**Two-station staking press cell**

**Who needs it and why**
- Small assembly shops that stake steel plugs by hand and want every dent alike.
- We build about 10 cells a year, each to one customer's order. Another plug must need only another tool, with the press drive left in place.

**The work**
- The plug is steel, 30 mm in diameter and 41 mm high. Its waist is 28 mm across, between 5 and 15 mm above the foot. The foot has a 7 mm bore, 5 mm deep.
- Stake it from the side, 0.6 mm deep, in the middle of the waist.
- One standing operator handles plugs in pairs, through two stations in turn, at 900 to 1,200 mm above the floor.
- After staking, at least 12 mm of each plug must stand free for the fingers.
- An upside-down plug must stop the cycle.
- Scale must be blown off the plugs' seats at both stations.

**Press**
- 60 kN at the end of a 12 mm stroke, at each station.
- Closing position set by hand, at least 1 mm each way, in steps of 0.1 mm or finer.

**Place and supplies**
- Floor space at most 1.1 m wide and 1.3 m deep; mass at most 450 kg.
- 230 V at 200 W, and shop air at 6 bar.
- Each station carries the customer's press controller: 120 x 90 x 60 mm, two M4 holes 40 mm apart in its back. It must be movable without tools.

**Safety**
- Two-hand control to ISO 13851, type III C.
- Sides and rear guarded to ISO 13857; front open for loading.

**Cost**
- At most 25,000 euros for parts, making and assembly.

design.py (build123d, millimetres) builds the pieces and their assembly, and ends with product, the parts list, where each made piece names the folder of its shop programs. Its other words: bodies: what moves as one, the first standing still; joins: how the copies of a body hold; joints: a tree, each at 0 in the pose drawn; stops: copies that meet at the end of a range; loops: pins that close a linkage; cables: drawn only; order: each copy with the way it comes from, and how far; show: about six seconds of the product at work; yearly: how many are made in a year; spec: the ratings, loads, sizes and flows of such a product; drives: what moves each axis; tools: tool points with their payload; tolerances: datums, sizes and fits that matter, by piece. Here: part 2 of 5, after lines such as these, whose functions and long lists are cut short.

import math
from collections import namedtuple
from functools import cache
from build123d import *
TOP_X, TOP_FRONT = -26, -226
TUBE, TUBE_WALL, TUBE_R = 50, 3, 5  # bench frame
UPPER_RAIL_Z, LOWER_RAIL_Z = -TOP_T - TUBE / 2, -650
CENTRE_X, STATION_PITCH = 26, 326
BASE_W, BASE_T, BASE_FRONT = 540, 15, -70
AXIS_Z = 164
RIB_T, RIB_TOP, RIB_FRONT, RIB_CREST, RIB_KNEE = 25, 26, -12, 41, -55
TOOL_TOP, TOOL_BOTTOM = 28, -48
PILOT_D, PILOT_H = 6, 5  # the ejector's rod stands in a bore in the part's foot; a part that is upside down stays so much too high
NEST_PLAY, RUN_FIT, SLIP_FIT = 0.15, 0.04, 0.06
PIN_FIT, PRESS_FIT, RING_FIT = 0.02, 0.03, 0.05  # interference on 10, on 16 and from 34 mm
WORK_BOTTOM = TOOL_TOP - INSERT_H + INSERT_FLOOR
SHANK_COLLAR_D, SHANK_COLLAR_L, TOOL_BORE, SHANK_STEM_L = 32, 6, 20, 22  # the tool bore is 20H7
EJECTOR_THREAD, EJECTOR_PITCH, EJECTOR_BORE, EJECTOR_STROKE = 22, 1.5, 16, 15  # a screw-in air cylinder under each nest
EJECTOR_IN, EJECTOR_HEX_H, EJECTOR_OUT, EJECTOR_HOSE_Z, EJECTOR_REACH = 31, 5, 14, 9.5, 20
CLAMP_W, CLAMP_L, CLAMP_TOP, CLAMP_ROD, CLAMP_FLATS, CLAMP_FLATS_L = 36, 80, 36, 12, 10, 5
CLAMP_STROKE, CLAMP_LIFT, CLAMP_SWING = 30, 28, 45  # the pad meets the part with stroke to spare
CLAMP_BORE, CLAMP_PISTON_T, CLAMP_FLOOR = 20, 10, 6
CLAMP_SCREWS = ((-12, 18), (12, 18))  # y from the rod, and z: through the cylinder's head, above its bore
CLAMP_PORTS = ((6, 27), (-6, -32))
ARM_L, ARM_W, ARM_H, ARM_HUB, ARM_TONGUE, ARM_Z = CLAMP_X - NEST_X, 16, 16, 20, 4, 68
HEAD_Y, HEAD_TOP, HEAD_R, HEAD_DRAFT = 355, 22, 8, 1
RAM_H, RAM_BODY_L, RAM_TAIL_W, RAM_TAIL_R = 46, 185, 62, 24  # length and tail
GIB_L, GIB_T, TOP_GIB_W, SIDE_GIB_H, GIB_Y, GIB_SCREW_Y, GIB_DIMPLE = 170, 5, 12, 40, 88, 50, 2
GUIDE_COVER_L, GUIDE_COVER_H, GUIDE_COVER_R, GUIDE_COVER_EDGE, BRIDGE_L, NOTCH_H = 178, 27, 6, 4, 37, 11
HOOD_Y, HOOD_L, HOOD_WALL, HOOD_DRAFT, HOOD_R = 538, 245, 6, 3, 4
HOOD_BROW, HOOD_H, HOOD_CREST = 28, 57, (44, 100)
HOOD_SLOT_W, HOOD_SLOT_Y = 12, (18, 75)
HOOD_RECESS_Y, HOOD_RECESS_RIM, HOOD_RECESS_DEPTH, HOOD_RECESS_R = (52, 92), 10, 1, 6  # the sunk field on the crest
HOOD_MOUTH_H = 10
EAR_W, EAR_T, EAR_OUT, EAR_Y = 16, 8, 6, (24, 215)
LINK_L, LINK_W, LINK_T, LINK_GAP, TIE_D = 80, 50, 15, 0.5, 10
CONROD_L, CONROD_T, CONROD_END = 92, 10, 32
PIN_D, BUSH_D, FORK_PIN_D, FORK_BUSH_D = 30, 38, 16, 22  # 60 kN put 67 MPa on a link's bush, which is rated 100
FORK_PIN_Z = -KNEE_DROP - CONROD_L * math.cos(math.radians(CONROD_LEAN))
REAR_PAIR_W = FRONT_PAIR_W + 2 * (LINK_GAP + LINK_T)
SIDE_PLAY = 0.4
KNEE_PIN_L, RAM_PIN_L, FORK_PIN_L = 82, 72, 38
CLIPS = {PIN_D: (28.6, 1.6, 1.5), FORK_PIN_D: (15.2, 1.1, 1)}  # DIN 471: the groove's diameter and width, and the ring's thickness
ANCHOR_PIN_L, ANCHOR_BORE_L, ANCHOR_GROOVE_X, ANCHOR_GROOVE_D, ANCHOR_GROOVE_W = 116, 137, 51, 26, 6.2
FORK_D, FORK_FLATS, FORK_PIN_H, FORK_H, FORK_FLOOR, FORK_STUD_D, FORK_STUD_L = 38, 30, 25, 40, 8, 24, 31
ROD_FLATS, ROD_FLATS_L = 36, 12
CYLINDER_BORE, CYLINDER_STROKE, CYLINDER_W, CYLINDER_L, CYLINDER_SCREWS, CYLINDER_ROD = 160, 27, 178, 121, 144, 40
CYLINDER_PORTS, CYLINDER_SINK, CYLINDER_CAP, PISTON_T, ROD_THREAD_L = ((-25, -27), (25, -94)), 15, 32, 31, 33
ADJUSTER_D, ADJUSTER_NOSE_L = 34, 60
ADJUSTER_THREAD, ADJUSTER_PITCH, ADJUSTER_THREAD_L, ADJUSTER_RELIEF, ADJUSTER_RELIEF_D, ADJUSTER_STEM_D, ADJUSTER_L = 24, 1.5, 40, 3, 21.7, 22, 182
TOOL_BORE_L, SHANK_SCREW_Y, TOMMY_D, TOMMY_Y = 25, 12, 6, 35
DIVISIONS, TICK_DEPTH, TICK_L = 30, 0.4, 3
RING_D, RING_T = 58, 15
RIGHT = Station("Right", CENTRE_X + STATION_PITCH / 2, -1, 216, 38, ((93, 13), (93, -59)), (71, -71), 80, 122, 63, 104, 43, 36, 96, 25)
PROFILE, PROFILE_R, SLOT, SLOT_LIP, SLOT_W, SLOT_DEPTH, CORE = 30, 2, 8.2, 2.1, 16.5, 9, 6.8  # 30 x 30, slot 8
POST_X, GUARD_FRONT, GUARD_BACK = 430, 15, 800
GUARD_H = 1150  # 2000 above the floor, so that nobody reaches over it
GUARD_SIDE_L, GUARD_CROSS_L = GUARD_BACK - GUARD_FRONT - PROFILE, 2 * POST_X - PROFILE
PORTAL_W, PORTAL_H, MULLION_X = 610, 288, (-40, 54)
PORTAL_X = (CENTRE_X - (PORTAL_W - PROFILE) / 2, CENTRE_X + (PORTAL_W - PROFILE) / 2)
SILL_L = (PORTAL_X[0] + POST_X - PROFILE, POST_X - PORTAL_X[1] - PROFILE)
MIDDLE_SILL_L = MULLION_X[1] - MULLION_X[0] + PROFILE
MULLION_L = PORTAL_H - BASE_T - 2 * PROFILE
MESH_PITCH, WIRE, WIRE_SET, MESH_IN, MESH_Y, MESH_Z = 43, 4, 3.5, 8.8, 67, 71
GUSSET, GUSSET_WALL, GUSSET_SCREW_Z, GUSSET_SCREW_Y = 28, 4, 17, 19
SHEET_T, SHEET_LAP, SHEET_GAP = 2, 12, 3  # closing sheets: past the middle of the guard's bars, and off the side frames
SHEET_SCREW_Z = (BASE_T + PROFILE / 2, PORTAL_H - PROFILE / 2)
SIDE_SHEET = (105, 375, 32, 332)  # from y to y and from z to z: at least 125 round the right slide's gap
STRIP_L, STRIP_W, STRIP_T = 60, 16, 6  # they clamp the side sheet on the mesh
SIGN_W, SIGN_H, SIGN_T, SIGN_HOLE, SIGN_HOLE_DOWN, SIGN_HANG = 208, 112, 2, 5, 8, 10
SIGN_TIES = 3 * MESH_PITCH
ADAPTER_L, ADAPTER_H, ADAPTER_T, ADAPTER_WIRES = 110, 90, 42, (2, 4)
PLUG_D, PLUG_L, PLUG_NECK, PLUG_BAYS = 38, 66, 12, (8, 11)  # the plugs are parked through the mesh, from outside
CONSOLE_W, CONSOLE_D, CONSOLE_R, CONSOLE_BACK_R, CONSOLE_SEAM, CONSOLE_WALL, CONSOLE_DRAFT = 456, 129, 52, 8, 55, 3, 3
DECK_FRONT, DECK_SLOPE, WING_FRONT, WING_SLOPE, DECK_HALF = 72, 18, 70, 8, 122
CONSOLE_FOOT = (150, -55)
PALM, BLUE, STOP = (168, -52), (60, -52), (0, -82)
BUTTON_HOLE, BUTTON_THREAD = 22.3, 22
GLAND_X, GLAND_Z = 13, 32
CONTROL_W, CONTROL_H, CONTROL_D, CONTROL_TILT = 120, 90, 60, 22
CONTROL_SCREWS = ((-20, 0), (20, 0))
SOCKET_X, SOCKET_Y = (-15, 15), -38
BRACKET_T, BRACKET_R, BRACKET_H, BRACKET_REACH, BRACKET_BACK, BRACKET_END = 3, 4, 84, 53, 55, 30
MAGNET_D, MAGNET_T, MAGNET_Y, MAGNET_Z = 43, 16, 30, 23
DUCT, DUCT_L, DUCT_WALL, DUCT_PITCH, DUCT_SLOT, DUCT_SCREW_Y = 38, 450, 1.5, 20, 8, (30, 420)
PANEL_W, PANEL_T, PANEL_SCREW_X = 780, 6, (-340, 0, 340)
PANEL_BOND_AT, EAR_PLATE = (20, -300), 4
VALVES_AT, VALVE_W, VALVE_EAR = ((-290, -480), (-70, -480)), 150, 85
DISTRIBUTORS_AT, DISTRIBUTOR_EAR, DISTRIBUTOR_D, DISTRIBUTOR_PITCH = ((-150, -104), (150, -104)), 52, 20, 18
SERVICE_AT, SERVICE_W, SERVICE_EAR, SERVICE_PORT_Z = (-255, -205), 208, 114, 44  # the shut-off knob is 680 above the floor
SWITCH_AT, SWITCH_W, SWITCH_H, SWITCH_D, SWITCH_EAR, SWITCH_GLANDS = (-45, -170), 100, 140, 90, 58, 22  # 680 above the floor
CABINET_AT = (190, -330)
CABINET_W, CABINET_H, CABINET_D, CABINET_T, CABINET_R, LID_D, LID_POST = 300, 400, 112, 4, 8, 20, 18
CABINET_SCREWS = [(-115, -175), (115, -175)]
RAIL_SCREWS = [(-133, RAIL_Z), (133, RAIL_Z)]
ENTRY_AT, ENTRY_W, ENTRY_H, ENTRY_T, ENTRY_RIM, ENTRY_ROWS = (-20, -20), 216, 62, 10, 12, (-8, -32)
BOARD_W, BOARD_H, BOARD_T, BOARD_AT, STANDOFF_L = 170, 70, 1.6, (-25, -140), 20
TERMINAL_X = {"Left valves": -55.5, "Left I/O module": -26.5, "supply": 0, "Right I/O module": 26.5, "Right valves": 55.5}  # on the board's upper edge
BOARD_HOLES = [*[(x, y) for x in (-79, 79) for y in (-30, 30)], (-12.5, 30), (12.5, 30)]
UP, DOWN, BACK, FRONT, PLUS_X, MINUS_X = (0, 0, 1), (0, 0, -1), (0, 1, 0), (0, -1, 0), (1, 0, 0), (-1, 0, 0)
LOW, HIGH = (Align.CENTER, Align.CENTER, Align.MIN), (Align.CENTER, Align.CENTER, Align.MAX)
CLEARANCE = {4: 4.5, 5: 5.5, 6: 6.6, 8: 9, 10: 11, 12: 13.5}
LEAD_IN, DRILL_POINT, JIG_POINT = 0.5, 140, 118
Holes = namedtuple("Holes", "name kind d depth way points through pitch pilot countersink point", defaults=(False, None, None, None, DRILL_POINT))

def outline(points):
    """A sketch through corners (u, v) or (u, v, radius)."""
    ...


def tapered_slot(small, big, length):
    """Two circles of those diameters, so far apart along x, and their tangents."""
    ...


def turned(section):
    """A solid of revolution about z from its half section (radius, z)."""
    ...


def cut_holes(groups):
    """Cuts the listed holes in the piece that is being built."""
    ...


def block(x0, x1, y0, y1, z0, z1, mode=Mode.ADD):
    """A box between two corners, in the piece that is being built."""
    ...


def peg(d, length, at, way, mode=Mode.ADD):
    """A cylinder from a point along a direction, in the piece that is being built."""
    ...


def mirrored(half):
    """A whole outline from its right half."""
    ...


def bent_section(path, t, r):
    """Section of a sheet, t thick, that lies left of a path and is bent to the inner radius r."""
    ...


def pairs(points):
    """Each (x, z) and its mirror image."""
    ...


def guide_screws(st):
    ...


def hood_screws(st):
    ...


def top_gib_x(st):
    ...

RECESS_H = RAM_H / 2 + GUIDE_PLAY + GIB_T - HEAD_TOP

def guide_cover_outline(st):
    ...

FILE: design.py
def guide_cover_window(st):
    return mirrored([(st.window_w / 2, GUIDE_COVER_L + 1), (st.window_w / 2, BRIDGE_L, 8)])


def guide_cover_holes(st):
    return [
        Holes("cover screws", "sunk", 8, GUIDE_COVER_H, DOWN, [(x, y, GUIDE_COVER_H) for x, y in guide_screws(st)], True),
        Holes("gib screws", "tap", 6, GUIDE_COVER_H - RECESS_H, DOWN, [(a * top_gib_x(st), GIB_Y + b * GIB_SCREW_Y, GUIDE_COVER_H) for a in (-1, 1) for b in (-1, 1)], True)]


def make_guide_cover(st):
    with BuildPart() as cover:
        extrude(outline(guide_cover_outline(st)), GUIDE_COVER_H, UP)
        chamfer(cover.faces().sort_by(Axis.Z)[-1].edges(), GUIDE_COVER_EDGE)
        block(-st.ram_w / 2 - 0.5, st.ram_w / 2 + 0.5, 0, GUIDE_COVER_L, 0, RECESS_H, Mode.SUBTRACT)
        block(4 - st.window_w / 2, st.window_w / 2 - 4, 0, BRIDGE_L + 10, 0, NOTCH_H, Mode.SUBTRACT)
        extrude(outline(guide_cover_window(st)), GUIDE_COVER_H, UP, mode=Mode.SUBTRACT)
        cut_holes(guide_cover_holes(st))
    return cover.part


def hood_body(st, inset=0, below=0):
    """The hood's drafted outside, or the room in it."""
    lean = math.tan(math.radians(HOOD_DRAFT))
    front, back, top, r = inset, HOOD_L - inset, HOOD_H - inset, HOOD_R - inset / 6
    side = [(front - below * lean, -below), (back + below * lean, -below), (back - HOOD_BROW * lean, HOOD_BROW - inset * 0.8, 6),
            (HOOD_CREST[1] - inset * 0.1, top, 20), (HOOD_CREST[0] + inset * 0.35, top, 8), (front + HOOD_BROW * lean, HOOD_BROW - inset * 0.45, 6)]
    half = st.hood_w / 2 - inset
    with BuildPart() as body:
        extrude(Plane.YZ * outline(side), st.hood_w, both=True)
        extrude(Plane.XZ * outline(mirrored([(half + below * lean, -below), (half - (top + 1) * lean, top + 1)])), HOOD_L + 2, both=True, mode=Mode.INTERSECT)
        flanks = [e for f in body.faces() if abs(f.normal_at().X) > 0.9 for e in f.edges() if e.center().Z > 0.01 - below]
        fillet(flanks, r)
    return body.part


def hood_ears(st, below=0):
    with BuildPart() as ears:
        with BuildSketch(Plane.XY.offset(-below)):
            grow = 2 * below * math.tan(math.radians(HOOD_DRAFT))
            with Locations(*[(0, y) for y in EAR_Y]):
                SlotCenterToCenter(2 * hood_screws(st)[-1][0], EAR_W + grow)
        extrude(amount=EAR_T + below, taper=HOOD_DRAFT)
    return ears.part


def hood_holes(st):
    return [Holes("hood screws", "drill", CLEARANCE[6], EAR_T, UP, [(x, y, 0) for x, y in hood_screws(st)], True)]


def hood_mouth(st):
    return st.ram_w + 4


def hood_recess(st):
    """The room of the field that is cast into the crest."""
    x0, x1 = HOOD_RECESS_RIM - st.hood_w / 2, st.slot_x - HOOD_SLOT_W / 2 - HOOD_RECESS_RIM / 2
    front, back = HOOD_RECESS_Y
    with BuildPart() as room:
        field = outline([(x, y, HOOD_RECESS_R) for x, y in ((x0, front), (x1, front), (x1, back), (x0, back))])
        extrude(Plane.XY.offset(HOOD_H - HOOD_RECESS_DEPTH) * field, 2 * HOOD_RECESS_DEPTH, UP, taper=-10)
    return room.part


def make_toggle_hood(st):
    with BuildPart() as hood:
        add([hood_body(st), hood_ears(st)])
        add(hood_body(st, HOOD_WALL, 1), mode=Mode.SUBTRACT)
        block(-hood_mouth(st) / 2, hood_mouth(st) / 2, -1, HOOD_WALL + 6, 0, HOOD_MOUTH_H, Mode.SUBTRACT)  # the ram's tail passes here
        with BuildSketch(Plane.XY.offset(HOOD_BROW)):  # oiling slot over the ram pin
            with Locations((st.slot_x, sum(HOOD_SLOT_Y) / 2)):
                SlotOverall(HOOD_SLOT_Y[1] - HOOD_SLOT_Y[0], HOOD_SLOT_W, rotation=90)
        extrude(amount=HOOD_H, mode=Mode.SUBTRACT)
        add(hood_recess(st), mode=Mode.SUBTRACT)
        cut_holes(hood_holes(st))
    return hood.part


# ---------------------------------------------------------------- toggle
LINK_HOLES = [Holes("bushes", "bore", BUSH_D, LINK_T, DOWN, [(s * LINK_L / 2, 0, LINK_T / 2) for s in (-1, 1)], True),
              Holes("tie pin", "ream", TIE_D - PIN_FIT, LINK_T, DOWN, [(0, 0, LINK_T / 2)], True)]
CONROD_HOLES = [Holes("knee bush", "bore", BUSH_D, CONROD_T, DOWN, [(CONROD_L, 0, CONROD_T / 2)], True),
                Holes("fork bush", "bore", FORK_BUSH_D, CONROD_T, DOWN, [(0, 0, CONROD_T / 2)], True)]


def link_flat():
    with BuildSketch() as flat:
        SlotCenterToCenter(LINK_L, LINK_W)
    return flat.sketch


def make_toggle_link():
    with BuildPart() as link:
        extrude(link_flat(), LINK_T / 2, both=True)
        cut_holes(LINK_HOLES)
    return link.part


def conrod_flat():
    return tapered_slot(CONROD_END, LINK_W, CONROD_L)


def make_connecting_link():
    with BuildPart() as link:
        extrude(conrod_flat(), CONROD_T / 2, both=True)
        cut_holes(CONROD_HOLES)
    return link.part


def pin_section(d, length, groove_at, groove_d, groove_w):
    """A pin with a groove near each end; groove_at is the groove's inner flank."""
    r = (d - RUN_FIT) / 2
    half = [(r, groove_at), (groove_d / 2, groove_at), (groove_d / 2, groove_at + groove_w), (r, groove_at + groove_w), (r, length / 2 - 1), (r - 1, length / 2)]
    return [(0, -length / 2), *[(a, -z) for a, z in reversed(half)], *half, (0, length / 2)]


PINS = {"Toggle pin": (PIN_D, KNEE_PIN_L, (REAR_PAIR_W + SIDE_PLAY) / 2, *CLIPS[PIN_D][:2]),
        "Ram pin": (PIN_D, RAM_PIN_L, (RAM_TAIL_W + SIDE_PLAY) / 2, *CLIPS[PIN_D][:2]),
        "Fork pin": (FORK_PIN_D, FORK_PIN_L, (FORK_FLATS + SIDE_PLAY) / 2, *CLIPS[FORK_PIN_D][:2]),
        "Anchor pin": (PIN_D, ANCHOR_PIN_L, ANCHOR_GROOVE_X - ANCHOR_GROOVE_W / 2, ANCHOR_GROOVE_D, ANCHOR_GROOVE_W)}


def make_pin(name):
    return turned(pin_section(*PINS[name]))


FORK_SLOT, FORK_RELIEF, FORK_RELIEF_D = CONROD_T + 1, 5, 19.5
FORK_SECTION = [(FORK_STUD_D / 2 - 2, -FORK_STUD_L), (FORK_STUD_D / 2, 2 - FORK_STUD_L), (FORK_STUD_D / 2, -FORK_RELIEF), (FORK_RELIEF_D / 2, -FORK_RELIEF), (FORK_RELIEF_D / 2, 0), (FORK_D / 2, 0),
                (FORK_D / 2, FORK_H - 1), (FORK_D / 2 - 1, FORK_H)]
FORK_HOLES = [Holes("fork pin", "ream", FORK_PIN_D, FORK_FLATS, MINUS_X, [(FORK_FLATS / 2, 0, FORK_PIN_H)], True)]


def make_rod_fork():
    with BuildPart() as fork:
        add(turned([(0, -FORK_STUD_L), *FORK_SECTION, (0, FORK_H)]))
        block(-FORK_SLOT / 2, FORK_SLOT / 2, -FORK_D, FORK_D, FORK_FLOOR, FORK_H, Mode.SUBTRACT)
        for s in (-1, 1):  # flats for the spanner and the circlips
            block(s * FORK_FLATS / 2, s * FORK_D, -FORK_D, FORK_D, 0, FORK_H, Mode.SUBTRACT)
        cut_holes(FORK_HOLES)
    return fork.part


# ---------------------------------------------------------------- fine setting; z runs from the nose back into the ram
THREAD_END = ADJUSTER_NOSE_L + ADJUSTER_THREAD_L
ADJUSTER_SECTION = [(ADJUSTER_D / 2, 0), (ADJUSTER_D / 2, ADJUSTER_NOSE_L - 1), (ADJUSTER_D / 2 - 1, ADJUSTER_NOSE_L), (ADJUSTER_RELIEF_D / 2, ADJUSTER_NOSE_L),
                    (ADJUSTER_RELIEF_D / 2, ADJUSTER_NOSE_L + ADJUSTER_RELIEF), (ADJUSTER_THREAD / 2, ADJUSTER_NOSE_L + ADJUSTER_RELIEF),
                    (ADJUSTER_THREAD / 2, THREAD_END - 1), (ADJUSTER_STEM_D / 2, THREAD_END), (ADJUSTER_STEM_D / 2, ADJUSTER_L - 1), (ADJUSTER_STEM_D / 2 - 1, ADJUSTER_L)]
ADJUSTER_HOLES = [
    Holes("tool bore", "ream", TOOL_BORE, TOOL_BORE_L, UP, [(0, 0, 0)]),
    Holes("shank screw", "tap", 6, (ADJUSTER_D - TOOL_BORE) / 2 + 1, BACK, [(0, -ADJUSTER_D / 2, SHANK_SCREW_Y)], True),
    Holes("tommy bar", "drill", TOMMY_D, ADJUSTER_D, MINUS_X, [(ADJUSTER_D / 2, 0, TOMMY_Y + 1)], True)]


def cut_ticks(d):
    """The divisions, as vee grooves in the rim of the face z = 0."""
    vee = outline([(-TICK_DEPTH, 0), (TICK_DEPTH, 0), (0, TICK_DEPTH)])
    tick = extrude(Plane.YZ.offset(d / 2 - TICK_L) * vee, TICK_L + 0.2, PLUS_X, mode=Mode.PRIVATE)
    with PolarLocations(0, DIVISIONS):
        add(tick, mode=Mode.SUBTRACT)


def make_fine_adjuster():
    with BuildPart() as adjuster:
        add(turned([(0, 0), *ADJUSTER_SECTION, (0, ADJUSTER_L)]))
        cut_holes(ADJUSTER_HOLES)
        cut_ticks(ADJUSTER_D)
    return adjuster.part


RING_BORE = ADJUSTER_D - RING_FIT


def make_scale_ring():
    with BuildPart() as ring:
        add(turned([(RING_BORE / 2 + LEAD_IN, 0), (RING_D / 2, 0), (RING_D / 2, RING_T), (RING_BORE / 2, RING_T), (RING_BORE / 2, LEAD_IN)]))
        cut_ticks(RING_D)
    return ring.part


# ================================================================ guard
def profile_outline():
    half, floor = PROFILE / 2, PROFILE / 2 - SLOT_DEPTH
    slot = mirrored([(SLOT / 2, half), (SLOT / 2, half - SLOT_LIP), (SLOT_W / 2, half - SLOT_LIP), (SLOT_W / 2, floor + 4.2), (SLOT_W / 2 - 4.2, floor)])
    side, points = [(half, half, PROFILE_R), *slot], []
    for _ in range(4):
        points += side
        side = [(-p[1], p[0], *p[2:]) for p in side]
    return points


def profile_holes(length, tapped, keys_x=(), keys_y=()):
    """M8 in the core at the tapped ends, and key holes over the screws of the bars that butt on this one."""
    holes = [Holes("end screw", "tap", 8, 22, way, [(0, 0, z)], True) for z, way in ((0, UP), (length, DOWN))[:tapped]]
    holes += [Holes("key hole", "drill", 6, PROFILE, MINUS_X, [(PROFILE / 2, 0, z)], True) for z in keys_x]
    return holes + [Holes("key hole", "drill", 6, PROFILE, FRONT, [(0, PROFILE / 2, z)], True) for z in keys_y]


ENDS = (PROFILE / 2, GUARD_H - PROFILE / 2)
BEAM_START = CENTRE_X - PORTAL_W / 2
BARS = {  # length, tapped ends, key holes along x and along y
    "Guard post": (GUARD_H, 0, ENDS, ENDS),
    "Guard side rail": (GUARD_SIDE_L, 2),
    "Guard cross rail": (GUARD_CROSS_L, 2),
    "Portal beam": (PORTAL_W, 0, [x - BEAM_START for x in PORTAL_X + MULLION_X]),
    "Portal upright": (PORTAL_H - PROFILE, 1, [PORTAL_H - PROFILE * 1.5]),
    "Mullion": (MULLION_L, 2),
    "Middle sill": (MIDDLE_SILL_L, 0, [PROFILE / 2, MIDDLE_SILL_L - PROFILE / 2]),
    "Left sill": (SILL_L[0], 2),
    "Right sill": (SILL_L[1], 2)}


def make_bar(name):
    with BuildPart() as bar:
        extrude(outline(profile_outline()), BARS[name][0], UP)
        peg(CORE, BARS[name][0], (0, 0, 0), UP, Mode.SUBTRACT)
        cut_holes(profile_holes(*BARS[name]))
    return bar.part


def make_mesh(uprights, levels):
    """Welded mesh in the xz plane: uprights (x, z0, z1) behind, level wires (z, x0, x1) in front."""
    with BuildPart() as mesh:
        add([*[Solid.make_cylinder(WIRE / 2, z1 - z0, Plane((x, WIRE_SET / 2, z0), (0, 1, 0), UP)) for x, z0, z1 in uprights],
             *[Solid.make_cylinder(WIRE / 2, x1 - x0, Plane((x0, -WIRE_SET / 2, z), (0, -1, 0), PLUS_X)) for z, x0, x1 in levels]], clean=False)
    return mesh.part


MESH_LEVELS = [MESH_Z + k * MESH_PITCH for k in range(25)]
MESH_BOTTOM, MESH_TOP = PROFILE - MESH_IN, GUARD_H - PROFILE + MESH_IN


@cache
def make_left_mesh():
    ends = GUARD_FRONT + PROFILE / 2 - MESH_IN, GUARD_BACK - PROFILE / 2 + MESH_IN
    return make_mesh([(MESH_Y + k * MESH_PITCH, MESH_BOTTOM, MESH_TOP) for k in range(17)], [(z, *ends) for z in MESH_LEVELS])


def make_right_mesh():
    return make_left_mesh().mirror(Plane.YZ)


def make_rear_mesh():
    edge, x0, x1 = GUARD_CROSS_L / 2 + MESH_IN, BEAM_START - 0.5, BEAM_START + PORTAL_W + 0.5
    uprights = [(x, PORTAL_H - MESH_IN if x0 - WIRE < x < x1 + WIRE else MESH_BOTTOM, MESH_TOP) for x in [(k - 9.5) * MESH_PITCH for k in range(20)]]
    levels = [(z, *span) for z in MESH_LEVELS for span in ([(-edge, edge)] if z > PORTAL_H - 5 else [(-edge, x0), (x1, edge)])]
    return make_mesh(uprights, levels)


def make_middle_mesh():
    reach = PROFILE / 2 - MESH_IN
    return make_mesh([(s * MESH_PITCH / 2 + sum(MULLION_X) / 2, BASE_T + MESH_BOTTOM, PORTAL_H - MESH_BOTTOM) for s in (-1, 1)],
                     [(z, MULLION_X[0] + reach, MULLION_X[1] - reach) for z in MESH_LEVELS[:5]])


def rear_sheet_outline(st):
    """Straddles the head and its side frames; x and z in the cell."""
    x0, x1 = sorted((PORTAL_X[st is RIGHT], MULLION_X[st is RIGHT]))
    half, low, over, top = st.frame_x + RIB_T / 2 + SHEET_GAP, BASE_T + 2, AXIS_Z + HEAD_TOP, PORTAL_H - 3
    return [(x0 - SHEET_LAP, low), (st.x - half, low), (st.x - half, over), (st.x + half, over), (st.x + half, low),
            (x1 + SHEET_LAP, low), (x1 + SHEET_LAP, top), (x0 - SHEET_LAP, top)]


def rear_sheet_holes(st):
    posts = (PORTAL_X[st is RIGHT], MULLION_X[st is RIGHT])
    return [Holes("sheet screws", "drill", CLEARANCE[6], SHEET_T, FRONT, [(x, SHEET_T, z) for x in posts for z in SHEET_SCREW_Z], True)]


def make_rear_sheet(st):
    with BuildPart() as sheet:
        extrude(Plane.XZ * outline(rear_sheet_outline(st)), SHEET_T, BACK)
        cut_holes(rear_sheet_holes(st))
    return sheet.part


SHEET_SCREW_OFF = WIRE / 2 + 3.2  # from the wires' middles: the screws stand in the corners of mesh openings, so that the sheet can't slide
SIDE_SHEET_SCREWS = [(MESH_Y + a * MESH_PITCH + s * SHEET_SCREW_OFF, MESH_Z + b * MESH_PITCH + t * SHEET_SCREW_OFF) for a, s in ((2, 1), (7, -1)) for b, t in ((0, 1), (6, -1))]
SIDE_SHEET_HOLES = [Holes("sheet screws", "drill", CLEARANCE[6], SHEET_T, MINUS_X, [(SHEET_T, y, z) for y, z in SIDE_SHEET_SCREWS], True)]
SHEET_STRIP_HOLES = [Holes("sheet screw", "tap", 6, STRIP_T, MINUS_X, [(0, 0, 0)], True)]


def make_side_sheet():
    with BuildPart() as sheet:
        block(0, SHEET_T, *SIDE_SHEET)
        cut_holes(SIDE_SHEET_HOLES)
    return sheet.part


def make_sheet_strip():
    """Lies across two level wires, inside the mesh."""
    with BuildPart() as strip:
        middle = MESH_PITCH / 2 - SHEET_SCREW_OFF
        block(-STRIP_T, 0, -STRIP_W / 2, STRIP_W / 2, middle - STRIP_L / 2, middle + STRIP_L / 2)
        cut_holes(SHEET_STRIP_HOLES)
    return strip.part


def make_gusset(on_wood=True):
    """Die-cast angle bracket; its back lies on y = 0, its foot on z = 0."""
    with BuildPart() as gusset:
        extrude(Plane.YZ * outline([(0, 0), (0, GUSSET), (-3, GUSSET), (-GUSSET, 3), (-GUSSET, 0)]), GUSSET / 2, both=True)
        with BuildSketch(Plane.XY.offset(GUSSET_WALL)):
            with Locations((0, -GUSSET_WALL - GUSSET / 2)):
                RectangleRounded(GUSSET - 6, GUSSET, 2)
        extrude(amount=GUSSET, mode=Mode.SUBTRACT)
        for s in (-1, 1):  # bosses for a cover cap
            at = (s * (GUSSET / 2 - 4), -GUSSET / 2 - 1.5, GUSSET / 2 + 1.5)
            peg(7, 10, at, (0, 1, -1))
            peg(3.5, 8, at, (0, 1, -1), Mode.SUBTRACT)
        peg(CLEARANCE[6], GUSSET_WALL, (0, 0, GUSSET_SCREW_Z), FRONT, Mode.SUBTRACT)
        with Locations((0, -GUSSET_SCREW_Y, GUSSET_WALL)):
            CounterSinkHole(CLEARANCE[5] / 2, 5, GUSSET_WALL, 90) if on_wood else Hole(CLEARANCE[6] / 2, GUSSET_WALL)
    return gusset.part


def sign_flat():
    with BuildSketch() as flat:
        with Locations((0, -SIGN_H / 2)):
            RectangleRounded(SIGN_W, SIGN_H, 3)
        with Locations(*pairs([(SIGN_TIES / 2, -SIGN_HOLE_DOWN)])):
            Circle(SIGN_HOLE / 2, mode=Mode.SUBTRACT)
    return flat.sketch


def make_sign():
    with BuildPart() as sign:
        extrude(sign_flat(), SIGN_T, UP)
    return sign.part


def make_cable_tie(width, height, band):
    """A tie drawn round a bundle of that width (x) and height (z)."""
    with BuildPart() as tie:
        with BuildSketch(Plane.XZ):
            RectangleRounded(width + 2, height + 2, 1.5)
            RectangleRounded(width, height, 0.5, mode=Mode.SUBTRACT)
        extrude(amount=band / 2, both=True)
        block(-2.5, 2.5, -band / 2 - 1, band / 2 + 1, height / 2 + 0.5, height / 2 + 4)
    return tie.part


def make_mesh_tie(d, off, band):
    """A tie drawn round a mesh wire, at the origin, and a plug's neck or a coil of that diameter."""
    with BuildPart() as tie:
        extrude(Plane.XZ * (tapered_slot(WIRE + 2, d + 2, off) - tapered_slot(WIRE, d, off)), band / 2, both=True)
        block(off - 2.5, off + 2.5, -band / 2 - 1, band / 2 + 1, d / 2 + 0.2, d / 2 + 4)
    return tie.part


# ================================================================ console (bought); y = 0 is its back
def console_plan(inset=0):
    half = CONSOLE_W / 2 - inset
    return outline(mirrored([(half, inset - CONSOLE_D, CONSOLE_R - inset), (half, -inset, CONSOLE_BACK_R - inset)]))


def deck(x, y, middle=True):
    """A place on the console's sloping deck."""
    front, slope = (DECK_FRONT, DECK_SLOPE) if middle else (WING_FRONT, WING_SLOPE)
    return Pos(x, y, front + (y + CONSOLE_D) * math.tan(math.radians(slope))) * Rot(slope, 0, 0)


STOP_AT = deck(*STOP)
BLUE_AT = [deck(s * BLUE[0], BLUE[1]) for s in (-1, 1)]
PALM_AT = [deck(s * PALM[0], PALM[1], False) for s in (-1, 1)]
CONSOLE_LID_SCREWS = [(s * 34, CONSOLE_SEAM - 9) for s in (-1, 1)]


def make_console_base():
    lean = CONSOLE_SEAM * math.tan(math.radians(CONSOLE_DRAFT))
    with BuildPart() as base:
        loft([console_plan(lean), Plane.XY.offset(CONSOLE_SEAM) * console_plan()])
        loft([Plane.XY.offset(CONSOLE_WALL) * console_plan(lean + CONSOLE_WALL), Plane.XY.offset(CONSOLE_SEAM) * console_plan(CONSOLE_WALL)], mode=Mode.SUBTRACT)
        with BuildSketch(Plane((0, lean - CONSOLE_D, 0), PLUS_X, (0, -CONSOLE_SEAM, -lean))):  # knock-out for a cable entry
            with Locations((0, 25)):
                Rectangle(66, 41)
                Rectangle(64, 39, mode=Mode.SUBTRACT)
        extrude(amount=1, both=True, mode=Mode.SUBTRACT)
        block(-80, 80, -9, 0, 18, CONSOLE_SEAM)  # pad for the glands and the cover's screws
        for s in (-1, 1):
            peg(16, 18, (s * CONSOLE_FOOT[0], CONSOLE_FOOT[1], 1), UP)
            peg(6, 17, (s * CONSOLE_FOOT[0], CONSOLE_FOOT[1], 0), UP, Mode.SUBTRACT)
            peg(16, 9, (s * GLAND_X, 0, GLAND_Z), FRONT, Mode.SUBTRACT)
        for x, z in CONSOLE_LID_SCREWS:
            peg(CLEARANCE[4], 9, (x, 0, z), FRONT, Mode.SUBTRACT)
    return base.part


# Sections of a hand hood, at its front edge and at the console's back: x and z of the upper skin, then of the lower
HOOD_SECTIONS = {-122: ([(119, 60), (119, 98), (121, 116), (128, 128), (150, 140), (182, 151), (231, 164)], [(231, 155), (184, 143), (153, 133), (134, 123), (129, 113), (127, 98), (127, 60)]),
                 0: ([(110, 60), (110, 112), (113, 131), (126, 144), (153, 160), (190, 173), (231, 180)], [(231, 172), (192, 165), (157, 153), (131, 138), (121, 128), (118, 112), (118, 60)])}


def hand_hood():
    with BuildPart() as hood:
        for y, (upper, lower) in HOOD_SECTIONS.items():
            with BuildSketch(Plane.XZ.offset(-y)):
                with BuildLine():
                    Line(*upper[:2])
                    Spline(*upper[1:])
                    Line(upper[-1], lower[0])
                    Spline(*lower[:-1])
                    Polyline(*lower[-2:], upper[0])
                make_face()
        loft()
        front, tip = min(HOOD_SECTIONS), HOOD_SECTIONS[0][0][-1][0] - 0.5
        extrude(outline([(100, front - 1), (tip, front + 0.5, 20), (tip, -0.5, 4), (100, -0.5)]), 200, UP, mode=Mode.INTERSECT)
        with BuildSketch(Plane.XZ.offset(1)):  # the wall behind the hand
            upper, lower = HOOD_SECTIONS[0]
            Polygon((114, 60), (tip - 10, 60), (tip - 10, 174), *[((a[0] + b[0]) / 2, (a[1] + b[1]) / 2) for a, b in zip(upper[-2:0:-1], lower[1:])], align=None)
        extrude(amount=4)
    return hood.part


def console_body(inset):
    """The cover's deck as a solid, or the room under it."""
    with BuildPart() as body:
        for half, front, slope in ((CONSOLE_W / 2, WING_FRONT, WING_SLOPE), (DECK_HALF - 7 - 2 * inset, DECK_FRONT, DECK_SLOPE)):
            rise, low = math.tan(math.radians(slope)), front - inset / math.cos(math.radians(slope))
            side = [(-CONSOLE_D, CONSOLE_SEAM), (0, CONSOLE_SEAM), (0, low + CONSOLE_D * rise), (-CONSOLE_D, low)]
            extrude(Plane.YZ * outline(side), half, both=True)
        if not inset:  # the middle deck runs into the hoods' walls
            flare = outline(mirrored([(DECK_HALF + 2, -CONSOLE_D), (DECK_HALF - 8, 0)]))
            extrude(Plane.XY.offset(CONSOLE_SEAM) * flare, 100, UP)
            with Locations(deck(0, -CONSOLE_D / 2)):
                Box(2 * DECK_HALF + 20, 2 * CONSOLE_D, 150, align=LOW, mode=Mode.SUBTRACT)
        extrude(console_plan(inset), 200, UP, mode=Mode.INTERSECT)
    return body.part


def make_console_cover():
    with BuildPart() as cover:
        add(console_body(0))
        hood = hand_hood()
        add([hood, hood.mirror(Plane.YZ)])
        add(console_body(CONSOLE_WALL), mode=Mode.SUBTRACT)
        for x, z in CONSOLE_LID_SCREWS:  # lugs inside the base's back wall
            block(x - 7, x + 7, -21, -9.1, z - 6, CONSOLE_SEAM + 12)
            block(x - 7, x + 7, -10, -1, CONSOLE_SEAM, CONSOLE_SEAM + 12)
            peg(4, 12, (x, -9, z), FRONT, Mode.SUBTRACT)
        with Locations(STOP_AT, *BLUE_AT, *PALM_AT):
            Cylinder(BUTTON_HOLE / 2, 12, mode=Mode.SUBTRACT)
    return cover.part


STOP_LABEL, BUTTON_LABEL = (78, 78, 39, 1), (30, 42, 1, 1)  # width, height, corner, thickness
STOP_CAP = [(15.5, 17), (16.5, 28), (20, 33, 1.5), (20, 37, 2), (10, 40)]
PALM_CAP = [(12, 21), (21, 24, 1), (21, 29, 2), (10, 33)]
RESET_CAP = [(11.5, 6), (11.5, 12.2, 1), (6, 13)]


def make_button_barrel(collar_d, collar_h, label, well=18.3):
    """Barrel of a 22 mm operator; z = 0 is the panel's face, on which a label of that thickness lies."""
    with BuildPart() as barrel:
        add(turned([(0, -16), (BUTTON_THREAD / 2, -16), (BUTTON_THREAD / 2, label), (collar_d / 2, label), (collar_d / 2, label + collar_h, 2), (0, label + collar_h)]))
        peg(18.3, collar_h + 10, (0, 0, label + collar_h), DOWN, Mode.SUBTRACT)
        peg(well, collar_h, (0, 0, label + 1), UP, Mode.SUBTRACT)
    return barrel.part


def make_button_cap(section):
    """A button's cap on its stem, from the cap's half section."""
    return turned([(0, -2), (9, -2), (9, section[0][1]), *section, (0, section[-1][1])])


def make_button_nut(panel):
    with BuildPart() as nut:
        with BuildSketch(Plane.XY.offset(-panel)):
            Circle(14.5)
            with PolarLocations(14.5, 8):
                Circle(1.2, mode=Mode.SUBTRACT)
            Circle(BUTTON_THREAD / 2, mode=Mode.SUBTRACT)
        extrude(amount=-5)
    return nut.part


def make_contact_block():
    with BuildPart() as contacts:
        block(-15, 15, -15, 15, -22, -12)
        peg(BUTTON_THREAD + 0.1, 4, (0, 0, -12), DOWN, Mode.SUBTRACT)
        with Locations((0, 0, -22)):
            with GridLocations(10, 0, 2, 1):
                Box(9.6, 38, 25, align=HIGH)
    return contacts.part


def make_label(width, height, radius, t):
    with BuildPart() as label:
        with BuildSketch():
            Circle(radius) if 2 * radius == width else RectangleRounded(width, height, radius)
            Circle(BUTTON_HOLE / 2, mode=Mode.SUBTRACT)
        extrude(amount=t)
    return label.part


# ================================================================ controllers (bought) and their brackets; y = 0 is the case's back
PANEL_SIZE, SCREEN_SIZE, SCREEN_Z = (78, 84), (58, 44), 6


def make_controller_case():
    with BuildPart() as case:
        plan = mirrored([(CONTROL_W / 2 - 12, 0, 4), (CONTROL_W / 2 - 8, -28), (CONTROL_W / 2, -30, 1), (CONTROL_W / 2, -50, 2), (43, -CONTROL_D, 4)])
        extrude(outline(plan), CONTROL_H / 2, both=True)
        block(-PANEL_SIZE[0] / 2, PANEL_SIZE[0] / 2, -CONTROL_D, 2 - CONTROL_D, -PANEL_SIZE[1] / 2, PANEL_SIZE[1] / 2, Mode.SUBTRACT)
        for s in (-1, 1):  # seams of the two side flaps and of the rear shell
            block(s * 43, s * 43.8, -CONTROL_D, 2 - CONTROL_D, -PANEL_SIZE[1] / 2, PANEL_SIZE[1] / 2, Mode.SUBTRACT)
            block(s * (CONTROL_W / 2 - 1), s * CONTROL_W, -40, -39, -CONTROL_H, CONTROL_H, Mode.SUBTRACT)
        for x in SOCKET_X:  # M12 sockets
            with BuildSketch(Plane.XY.offset(-CONTROL_H / 2)):
                with Locations((x, SOCKET_Y)):
                    RegularPolygon(10, 6)
            extrude(amount=-4)
            peg(12, 13, (x, SOCKET_Y, -CONTROL_H / 2), DOWN)
        for x, z in CONTROL_SCREWS:
            peg(4, 10, (x, 0, z), FRONT, Mode.SUBTRACT)
    return case.part


def make_controller_keypad():
    with BuildPart() as keypad:
        with BuildSketch(Plane.XZ.offset(CONTROL_D - 2)):
            Rectangle(*PANEL_SIZE)
            with Locations((0, SCREEN_Z)):
                Rectangle(*SCREEN_SIZE, mode=Mode.SUBTRACT)
        extrude(amount=1.6)
        with BuildSketch(Plane.XZ.offset(CONTROL_D - 0.4)):
            with Locations((0, -26)):
                with GridLocations(15, 0, 4, 1):
                    RectangleRounded(12.5, 12.5, 1.5)
        extrude(amount=0.8)
    return keypad.part


def make_controller_screen():
    with BuildPart() as screen:
        with BuildSketch(Plane.XZ.offset(CONTROL_D - 2)):
            with Locations((0, SCREEN_Z)):
                Rectangle(*SCREEN_SIZE)
        extrude(amount=1)
    return screen.part


M12_PLUG_L = 54


def make_m12_plug():
    """A shielded M12 cable plug; z = 0 is the mouth of its nut."""
    return turned([(6, 0), (8, 0), (8, 11), (7, 11), (7, 14), (9, 15), (9, 24), (8.4, 24), (8.4, 26), (9, 26), (9, 42), (7, 46), (7.5, 46), (7.5, M12_PLUG_L), (3.1, M12_PLUG_L), (3.1, 46), (0, 46), (0, 8), (6, 8)])


def make_m12_cap():
    return turned([(6, 0), (7, 0), (7, 9), (7.5, 9), (7.5, 12), (0, 12), (0, 8), (6, 8)])


BRACKET_PATH = [(-BRACKET_END, 0), (BRACKET_REACH, 0), (BRACKET_REACH, BRACKET_BACK)]
BRACKET_HOLES = [Holes("controller screws", "drill", CLEARANCE[4], BRACKET_T, BACK, [(x, 0, z) for x, z in CONTROL_SCREWS], True),
                 Holes("magnet screws", "drill", CLEARANCE[6], BRACKET_T, MINUS_X, [(BRACKET_REACH, MAGNET_Y, s * MAGNET_Z) for s in (-1, 1)], True)]


def make_controller_bracket():
    with BuildPart() as bracket:
        extrude(bent_section(BRACKET_PATH, BRACKET_T, BRACKET_R), BRACKET_H / 2, both=True)
        cut_holes(BRACKET_HOLES)
    return bracket.part


def make_pot_magnet():
    return turned([(3, 0), (MAGNET_D / 2, 0, 2), (MAGNET_D / 2, MAGNET_T, 1), (0, MAGNET_T), (0, 9), (3, 9)])


def make_adapter():
    with BuildPart() as adapter:
        Box(ADAPTER_T, ADAPTER_L, ADAPTER_H)
        fillet(adapter.edges().filter_by(Axis.X), 6)
        for s in (-1, 1):
            peg(11, 14, (0, s * ADAPTER_L / 2, 0), (0, s, 0))
    return adapter.part


def make_mains_plug():
    """CEE 7/7; the pins point to -z."""
    with BuildPart() as plug:
        add(turned([(0, 0), (18.3, 0), (18.3, 18), (PLUG_D / 2, 18), (PLUG_D / 2, 24, 1), (12, 42, 4), (PLUG_NECK / 2, 46), (PLUG_NECK / 2, PLUG_L), (0, PLUG_L)]))
        for s in (-1, 1):
            peg(4.8, 19, (s * 9.5, 0, 0), DOWN)
    return plug.part

def make_duct():
    with BuildPart() as duct:
        block(-DUCT / 2 + DUCT_WALL, DUCT / 2 - DUCT_WALL, 0, DUCT_L, 0, DUCT)
        block(-DUCT / 2 + 2 * DUCT_WALL, DUCT / 2 - 2 * DUCT_WALL, 0, DUCT_L, 2, DUCT, Mode.SUBTRACT)
        with Locations(*[(0, (k + 1) * DUCT_PITCH, 8) for k in range(DUCT_L // DUCT_PITCH)]):
            Box(DUCT, DUCT_SLOT, DUCT, align=LOW, mode=Mode.SUBTRACT)
        for y in DUCT_SCREW_Y:
            peg(CLEARANCE[5], 2, (0, y, 0), UP, Mode.SUBTRACT)
    return duct.part


def make_duct_lid():
    with BuildPart() as lid:
        block(-DUCT / 2, DUCT / 2, 0, DUCT_L, DUCT - 5, DUCT + DUCT_WALL)
        block(-DUCT / 2 + DUCT_WALL, DUCT / 2 - DUCT_WALL, 0, DUCT_L, DUCT - 5, DUCT, Mode.SUBTRACT)
    return lid.part


# ================================================================ air parts (bought)
def make_cylinder_body():
    """Compact cylinder; z = 0 is its front face."""
    with BuildPart() as body:
        for z, side, height in ((0, CYLINDER_W, 30), (-30, CYLINDER_W - 1, CYLINDER_L - 60), (30 - CYLINDER_L, CYLINDER_W, 30)):  # cap, barrel, cap
            with BuildSketch(Plane.XY.offset(z)):
                RectangleRounded(side, side, 12)
            extrude(amount=-height)
        peg(CYLINDER_BORE, CYLINDER_STROKE + PISTON_T, (0, 0, -CYLINDER_CAP), DOWN, Mode.SUBTRACT)
        peg(CYLINDER_ROD + 0.1, CYLINDER_CAP, (0, 0, 0), DOWN, Mode.SUBTRACT)
        with Locations(Plane(origin=(0, 0, -CYLINDER_L), z_dir=DOWN)):
            with GridLocations(CYLINDER_SCREWS, CYLINDER_SCREWS, 2, 2):
                CounterBoreHole(CLEARANCE[12] / 2, 10, CYLINDER_SINK, CYLINDER_L)
        for (x, z), room in zip(CYLINDER_PORTS, (-CYLINDER_CAP, PISTON_FLOOR)):
            peg(G38, 11, (x, CYLINDER_W / 2, z), FRONT, Mode.SUBTRACT)
            peg(7, 30, (x, CYLINDER_W / 2, z), FRONT, Mode.SUBTRACT)
            peg(7, 10, (x, CYLINDER_W / 2 - 27, (z + room) / 2 - 5), UP, Mode.SUBTRACT)
    return body.part


G38, G38_PITCH = 16.662, 1.337
ROD_SHOULDER, PISTON_FLOOR = AXIS_Z + FORK_PIN_Z - FORK_PIN_H, -CYLINDER_CAP - CYLINDER_STROKE - PISTON_T
CYLINDER_SWITCHES = ((-20, -48), (20, -76))


def make_cylinder_rod():
    r, socket = CYLINDER_BORE / 2 - 0.05, ROD_SHOULDER - ROD_THREAD_L
    piston = [(r, PISTON_FLOOR), (r, PISTON_FLOOR + PISTON_T), (CYLINDER_ROD / 2, PISTON_FLOOR + PISTON_T)]
    with BuildPart() as rod:
        add(turned([(0, PISTON_FLOOR), *piston, (CYLINDER_ROD / 2, ROD_SHOULDER), (FORK_STUD_D / 2, ROD_SHOULDER), (FORK_STUD_D / 2, socket), (0, socket)]))
        for s in (-1, 1):
            block(s * ROD_FLATS / 2, s * CYLINDER_ROD, -CYLINDER_ROD, CYLINDER_ROD, ROD_SHOULDER - ROD_FLATS_L, ROD_SHOULDER, Mode.SUBTRACT)
    return rod.part


def make_cylinder_switch():
    with BuildPart() as switch:
        block(-3, 3, -5, 0, -10, 10)
    return switch.part


CLAMP_PISTON_Z = CLAMP_TOP - CLAMP_L + CLAMP_FLOOR + CLAMP_STROKE


def make_swing_clamp_body():
    """The rod is the z axis, the ports face +x; the two hands differ only in the cam inside."""
    with BuildPart() as body:
        with BuildSketch(Plane.XY.offset(CLAMP_TOP)):
            RectangleRounded(CLAMP_W, CLAMP_W, 3)
            with Locations((0, -CLAMP_W / 2), (0, CLAMP_W / 2)):  # switch grooves
                Rectangle(4, 6, mode=Mode.SUBTRACT)
        extrude(amount=-CLAMP_L)
        with Locations((0, 0, CLAMP_TOP)):
            with GridLocations(25.5, 25.5, 2, 2):
                Cylinder(2, 8, align=HIGH, mode=Mode.SUBTRACT)
        peg(CLAMP_ROD + 0.1, CLAMP_L - CLAMP_FLOOR, (0, 0, CLAMP_TOP), DOWN, Mode.SUBTRACT)
        peg(CLAMP_BORE, CLAMP_STROKE + CLAMP_PISTON_T, (0, 0, CLAMP_PISTON_Z + CLAMP_PISTON_T), DOWN, Mode.SUBTRACT)
        for y, z in CLAMP_SCREWS:
            with Locations(Plane(origin=(CLAMP_W / 2, y, z), z_dir=PLUS_X)):
                CounterBoreHole(CLEARANCE[5] / 2, 4.6, 5.5, CLAMP_W)
        for y, z in CLAMP_PORTS:
            peg(5, 5, (CLAMP_W / 2, y, z), MINUS_X, Mode.SUBTRACT)
    return body.part


def make_swing_clamp_rod():
    top = ARM_Z + CLAMP_FLATS_L
    with BuildPart() as rod:
        peg(CLAMP_ROD, top - CLAMP_PISTON_Z, (0, 0, top), DOWN)
        peg(CLAMP_BORE - 0.1, CLAMP_PISTON_T, (0, 0, CLAMP_PISTON_Z), UP)
        for s in (-1, 1):
            block(-CLAMP_ROD, CLAMP_ROD, s * CLAMP_FLATS / 2, s * CLAMP_ROD, ARM_Z - 0.5, top, Mode.SUBTRACT)
        peg(6, 17, (0, 0, top), DOWN, Mode.SUBTRACT)
    return rod.part


SMALL_THROTTLE, LARGE_THROTTLE = (5, 4, 10, 6, 20), (G38, 9, 22, 10, 34)  # thread, its length, body, hose, reach


def make_throttle(thread, thread_l, body, hose, reach):
    """Elbow one-way throttle; the thread points to -z, the hose leaves along +x."""
    with BuildPart() as throttle:
        add(turned([(0, -thread_l), (thread / 2, -thread_l), (thread / 2, 0), (body / 2, 0), (body / 2, body * 1.5), (body / 4, body * 1.5), (body / 4, body * 1.8),
                    (body * 0.35, body * 1.8), (body * 0.35, body * 2.2), (0, body * 2.2)]))
        peg(body - 1, reach, (0, 0, body * 0.8), PLUS_X)
        peg(hose + 0.2, 10, (reach, 0, body * 0.8), MINUS_X, Mode.SUBTRACT)
    return throttle.part


FITTING_H, FITTING_THREAD_L = 17, {"Blow fitting": 12, "Nozzle fitting": 5}


def make_blow_fitting(name):
    thread_l = FITTING_THREAD_L[name]
    with BuildPart() as fitting:
        add(turned([(1.5, -thread_l), (3, -thread_l), (3, 0), (6, 0), (6, 13), (4.5, 14), (4.5, 15), (5.5, 15), (5.5, FITTING_H), (3.1, FITTING_H), (3.1, 5), (1.5, 5)]))
        with BuildSketch():
            RegularPolygon(7.5, 6)
            Circle(4, mode=Mode.SUBTRACT)
        extrude(amount=4)
    return fitting.part


INLINE_L = 36


def make_inline_throttle():
    """Sits in a 6 mm hose, which runs along z; its knob points to +x."""
    half = [(6, 0), (6, 7), (7, 8), (7, 14), (4.5, 14.5), (4.5, 16.5), (6.5, 16.5), (6.5, INLINE_L / 2), (0, INLINE_L / 2)]
    with BuildPart() as throttle:
        add(turned([*[(r, -z) for r, z in half[:0:-1]], *half[1:]]))
        peg(11, 13, (0, 0, 0), PLUS_X)
        peg(8, 20, (0, 0, 0), PLUS_X)
        peg(6.1, INLINE_L, (0, 0, -INLINE_L / 2), UP, Mode.SUBTRACT)
    return throttle.part


EJECTOR_PISTON_T = 6


def make_ejector_body():
    """z = 0 is the shoulder that bears on the nest block; the swivelling elbow takes its hose along +x."""
    with BuildPart() as body:
        with BuildSketch():
            RegularPolygon(12, 6, major_radius=False)
        extrude(amount=-EJECTOR_HEX_H)
        peg(EJECTOR_THREAD, EJECTOR_IN, (0, 0, 0), UP)
        peg(11, EJECTOR_OUT, (0, 0, 0), DOWN)
        peg(8, EJECTOR_REACH, (0, 0, -EJECTOR_HOSE_Z), PLUS_X)
        peg(4.2, 8, (EJECTOR_REACH, 0, -EJECTOR_HOSE_Z), MINUS_X, Mode.SUBTRACT)
        peg(EJECTOR_BORE, EJECTOR_STROKE + EJECTOR_PISTON_T, (0, 0, 0), UP, Mode.SUBTRACT)
        peg(PILOT_D + 0.1, EJECTOR_IN, (0, 0, 0), UP, Mode.SUBTRACT)
    return body.part


def make_ejector_rod():
    piston, r, top = EJECTOR_BORE / 2 - 0.05, PILOT_D / 2, WORK_BOTTOM + PILOT_H - TOOL_BOTTOM
    return turned([(0, 0), (piston, 0), (piston, EJECTOR_PISTON_T), (r, EJECTOR_PISTON_T), (r, top - 1), (r - 1, top), (0, top)])


VALVE_OUTLETS = {"press": (-62, 10), "return": (-45, 10), "outer in": (-28, 6), "outer out": (-15, 6), "inner in": (-2, 6), "inner out": (11, 6),
                 "outer ejector": (25, 4), "inner ejector": (37, 4), "blow 1": (51, 6), "blow 2": (64, 6)}
VALVE_H, VALVE_PORT_Y, VALVE_PLUGS, PUSH_IN_L = 100, 22, {"valves": 32, "monitor": -20}, 10


def make_valve_block():
    """Press, clamp, eject and blow valves on a manifold; y = 0 is its back."""
    with BuildPart() as valves:
        block(-VALVE_W / 2, VALVE_W / 2, 0, 44, -VALVE_H / 2, VALVE_H / 2)
        block(-VALVE_EAR - 8, VALVE_EAR + 8, 0, EAR_PLATE, -12, 12)
        for x, spools in ((-46, 2), (2, 1), (30, 1), (58, 1)):
            block(x - 12 * spools, x + 12 * spools, 44, 80, -36, 31)
        for x in (-58, -34, 2, 30, 58):  # coils
            block(x - 10, x + 10, 47, 77, -66, -36)
        for x in (-58, -34):  # a position switch on each of the press valve's two spools
            peg(12, 14, (x, 62, 31), UP)
        for x, d in VALVE_OUTLETS.values():
            peg(d + 5, PUSH_IN_L, (x, VALVE_PORT_Y, VALVE_H / 2), UP)
            peg(d, PUSH_IN_L, (x, VALVE_PORT_Y, VALVE_H / 2), UP, Mode.SUBTRACT)
        peg(17, 10, (0, VALVE_PORT_Y, -VALVE_H / 2), DOWN)  # inlet
        for s in (-1, 1):
            peg(16, 30, (s * 48, VALVE_PORT_Y, -VALVE_H / 2), DOWN)  # silencers
            peg(CLEARANCE[5], EAR_PLATE, (s * VALVE_EAR, 0, 0), BACK, Mode.SUBTRACT)
        for z in VALVE_PLUGS.values():  # keyed plugs for the coils and for the spool switches
            peg(14, 12, (VALVE_W / 2, VALVE_PORT_Y, z), PLUS_X)
    return valves.part


def make_blanking_plug():
    return turned([(0, 0), (2.5, 0), (3, 0.5), (3, PUSH_IN_L), (4, PUSH_IN_L), (4, PUSH_IN_L + 12), (0, PUSH_IN_L + 12)])


# Elbows and angled plugs of the service unit, which point back through the panel: x, side and diameter
SERVICE_PORTS = {"inlet": (78, -1, 17), "Left": (-66, -1, 17), "Right": (-90, -1, 17), "dump valve": (-26, 1, 14), "pressure": (-78, 1, 12)}


def make_service_unit():
    """Shut-off valve, filter regulator with gauge, dump valve, and branch with pressure switch."""
    with BuildPart() as unit:
        block(-SERVICE_EAR - 8, SERVICE_EAR + 8, 0, EAR_PLATE, -12, 12)
        block(-SERVICE_W / 2, SERVICE_W / 2, 0, 56, -25, 25)
        peg(30, 22, (78, 30, 25), UP)  # lockable knob
        peg(36, 48, (26, 30, 25), UP)  # regulator knob
        add(Pos(26, 30, -25) * turned([(0, 0), (21, 0), (21, -70, 12), (5, -74), (5, -88), (0, -88)]))  # filter bowl
        peg(42, 22, (26, 56, 0), BACK)  # gauge
        for x in (-38, -14):  # the dump valve's two coils
            block(x - 10, x + 10, 56, 86, -20, 20)
        peg(30, 60, (-26, 30, -25), DOWN)  # its silencer
        block(-91, -65, 56, 86, -14, 14)  # pressure switch
        for x, side, d in SERVICE_PORTS.values():
            peg(d, SERVICE_PORT_Z - 15, (x, 30, side * 25), (0, 0, side))
            peg(d - 2, 26, (x, 30, side * SERVICE_PORT_Z), FRONT)
        for s in (-1, 1):
            peg(CLEARANCE[5], EAR_PLATE, (s * SERVICE_EAR, 0, 0), BACK, Mode.SUBTRACT)
    return unit.part


SENSORS = ("outer switch", "inner switch", "piston up", "piston down")
SENSOR_SOCKETS = {name: (k - 1.5) * DISTRIBUTOR_PITCH for k, name in enumerate(SENSORS)}
M8_PLUG_L, M8_THREAD_L = 30, 6


def make_distributor():
    """Four M8 sockets on one trunk cable, which leaves downward; y = 0 is its back."""
    with BuildPart() as box:
        block(-DISTRIBUTOR_EAR - 8, DISTRIBUTOR_EAR + 8, 0, EAR_PLATE, -15, 15)
        block(10 - DISTRIBUTOR_EAR, DISTRIBUTOR_EAR - 10, 0, DISTRIBUTOR_D, -15, 15)
        peg(10, 8, (0, DISTRIBUTOR_D / 2 + 2, -15), DOWN)
        for x in SENSOR_SOCKETS.values():
            peg(8, M8_THREAD_L + 1, (x, DISTRIBUTOR_D, 0), FRONT, Mode.SUBTRACT)
        for s in (-1, 1):
            peg(CLEARANCE[5], EAR_PLATE, (s * DISTRIBUTOR_EAR, 0, 0), BACK, Mode.SUBTRACT)
    return box.part


def make_m8_plug():
    """M8 x 1, keyed, moulded onto a sensor's lead; z = 0 is its nut's shoulder."""
    return turned([(0, -M8_THREAD_L), (4, -M8_THREAD_L), (4, 0), (5, 0), (5, 8), (4.5, 8), (4.5, 22), (3, M8_PLUG_L), (0, M8_PLUG_L)])


# ================================================================ panel and cabinet
def on_front(at, points):
    """Places on a unit that faces the operator, in the panel's x and z."""
    return [(at[0] - x, at[1] + z) for x, z in points]


def ears_of(at, ear):
    return [(at[0] + s * ear, at[1]) for s in (-1, 1)]


PANEL_SCREWS = [(TOP_X + x, z) for z in (UPPER_RAIL_Z, LOWER_RAIL_Z) for x in PANEL_SCREW_X]
FRONT_UNIT_SCREWS = ears_of(SERVICE_AT, SERVICE_EAR) + ears_of(SWITCH_AT, SWITCH_EAR)
REAR_UNIT_SCREWS = [p for places, ear in ((VALVES_AT, VALVE_EAR), (DISTRIBUTORS_AT, DISTRIBUTOR_EAR)) for at in places for p in ears_of(at, ear)]
STANDOFFS = [(BOARD_AT[0] + x, BOARD_AT[1] + z) for x, z in BOARD_HOLES]
PANEL_TAPS = [
    Holes("unit screws", "tap", 5, PANEL_T, FRONT, [(x, PANEL_T, z) for x, z in [*FRONT_UNIT_SCREWS, *REAR_UNIT_SCREWS, PANEL_BOND_AT, *on_front(CABINET_AT, CABINET_SCREWS + RAIL_SCREWS)]], True),
    Holes("standoffs", "tap", 3, PANEL_T, FRONT, [(x, PANEL_T, z) for x, z in on_front(CABINET_AT, STANDOFFS)], True)]
PANEL_WINDOWS = [  # x and z, width, height
    (*on_front(CABINET_AT, [(0, ENTRY_AT[1])]), CABINET_W - 30, ENTRY_H + 10), (SWITCH_AT, 2 * SWITCH_GLANDS + 36, 2 * SWITCH_GLANDS + 36),
    *[(*on_front(SERVICE_AT, [(0, side * SERVICE_PORT_Z)]), SERVICE_W, 26) for side in (-1, 1)]]


def panel_flat():
    with BuildSketch() as flat:
        with Locations((TOP_X, (UPPER_RAIL_Z + LOWER_RAIL_Z) / 2)):
            RectangleRounded(PANEL_W, UPPER_RAIL_Z - LOWER_RAIL_Z + TUBE - 10, 5)
        with Locations(*PANEL_SCREWS):
            Circle(4, mode=Mode.SUBTRACT)
        for at, width, height in PANEL_WINDOWS:
            with Locations(at):
                RectangleRounded(width, height, 8, mode=Mode.SUBTRACT)
    return flat.sketch


def make_panel():
    with BuildPart() as panel:
        extrude(Plane.XZ * panel_flat(), PANEL_T, BACK)
        cut_holes(PANEL_TAPS)
    return panel.part


SWITCH_GLAND_AT = {name: (a * SWITCH_GLANDS, b * SWITCH_GLANDS) for name, a, b in (("first plug", 1, 1), ("second plug", 1, -1), ("adapter", -1, 1), ("cabinet", -1, -1))}
GLAND_THREAD_L = 8


def make_switch_case():
    """y = 0 is its back, which takes four glands."""
    with BuildPart() as case:
        with BuildSketch(Plane.XZ):
            RectangleRounded(SWITCH_W, SWITCH_H, 8)
        extrude(amount=-SWITCH_D)
        block(-SWITCH_EAR - 8, SWITCH_EAR + 8, 0, EAR_PLATE, -12, 12)
        block(-33, 33, SWITCH_D, SWITCH_D + 6, -33, 33)
        peg(12, 20, (0, SWITCH_D + 6, 0), FRONT, Mode.SUBTRACT)
        for x, z in SWITCH_GLAND_AT.values():
            peg(16, GLAND_THREAD_L + 12, (x, 0, z), BACK, Mode.SUBTRACT)
        for s in (-1, 1):
            peg(CLEARANCE[5], EAR_PLATE, (s * SWITCH_EAR, 0, 0), BACK, Mode.SUBTRACT)
    return case.part


def make_switch_handle():
    with BuildPart() as handle:
        peg(11.8, 20, (0, SWITCH_D + 6, 0), FRONT)
        peg(50, 8, (0, SWITCH_D + 6, 0), BACK)
        block(-7, 7, SWITCH_D + 14, SWITCH_D + 36, -30, 30)
        for z in (-18, 18):  # for padlocks
            peg(8, 14, (-7, SWITCH_D + 26, z), PLUS_X, Mode.SUBTRACT)
    return handle.part


# Each cable's way into the cabinet: x, row, diameter, how far in it turns, and where it ends
ENTRIES = {"Right controller": (-108, 0, 6, 30, "Right I/O module"), "Right sensors": (-94, 0, 6, 30, "Right I/O module"), "pressure": (-82, 0, 4, 30, "Right I/O module"),
           "network": (-68, 0, 7, 30, "Right I/O module"), "Left controller": (-50, 0, 6, 30, "Left I/O module"), "Left sensors": (-36, 0, 6, 30, "Left I/O module"),
           "two-hand": (3, 0, 7, 30, "Two-hand relay"), "stop": (24, 0, 7, 30, "Stop relay"), "adapter": (46, 0, 5, 30, "24 V terminals"),
           "Left monitor": (-2, 1, 4, 52, "Two-hand relay"), "Right monitor": (11, 1, 4, 52, "Two-hand relay"), "dump valve": (20, 1, 5, 52, "Stop relay"),
           "panel earth": (60, 1, 3, 58, "Fuse terminals"), "base earth": (70, 1, 3, 46, "Fuse terminals"),
           **{name: (BOARD_AT[0] - TERMINAL_X[name], 1, 6, CABINET_T + STANDOFF_L + BOARD_T + 3.5, "Valve board") for name in ("Left valves", "Right valves")}}
ENTRY_SCREWS = [(ENTRY_AT[0] + a * (ENTRY_W - ENTRY_RIM) / 2, ENTRY_AT[1] + b * (ENTRY_H - ENTRY_RIM) / 2) for a in (-1, 1) for b in (-1, 1)]
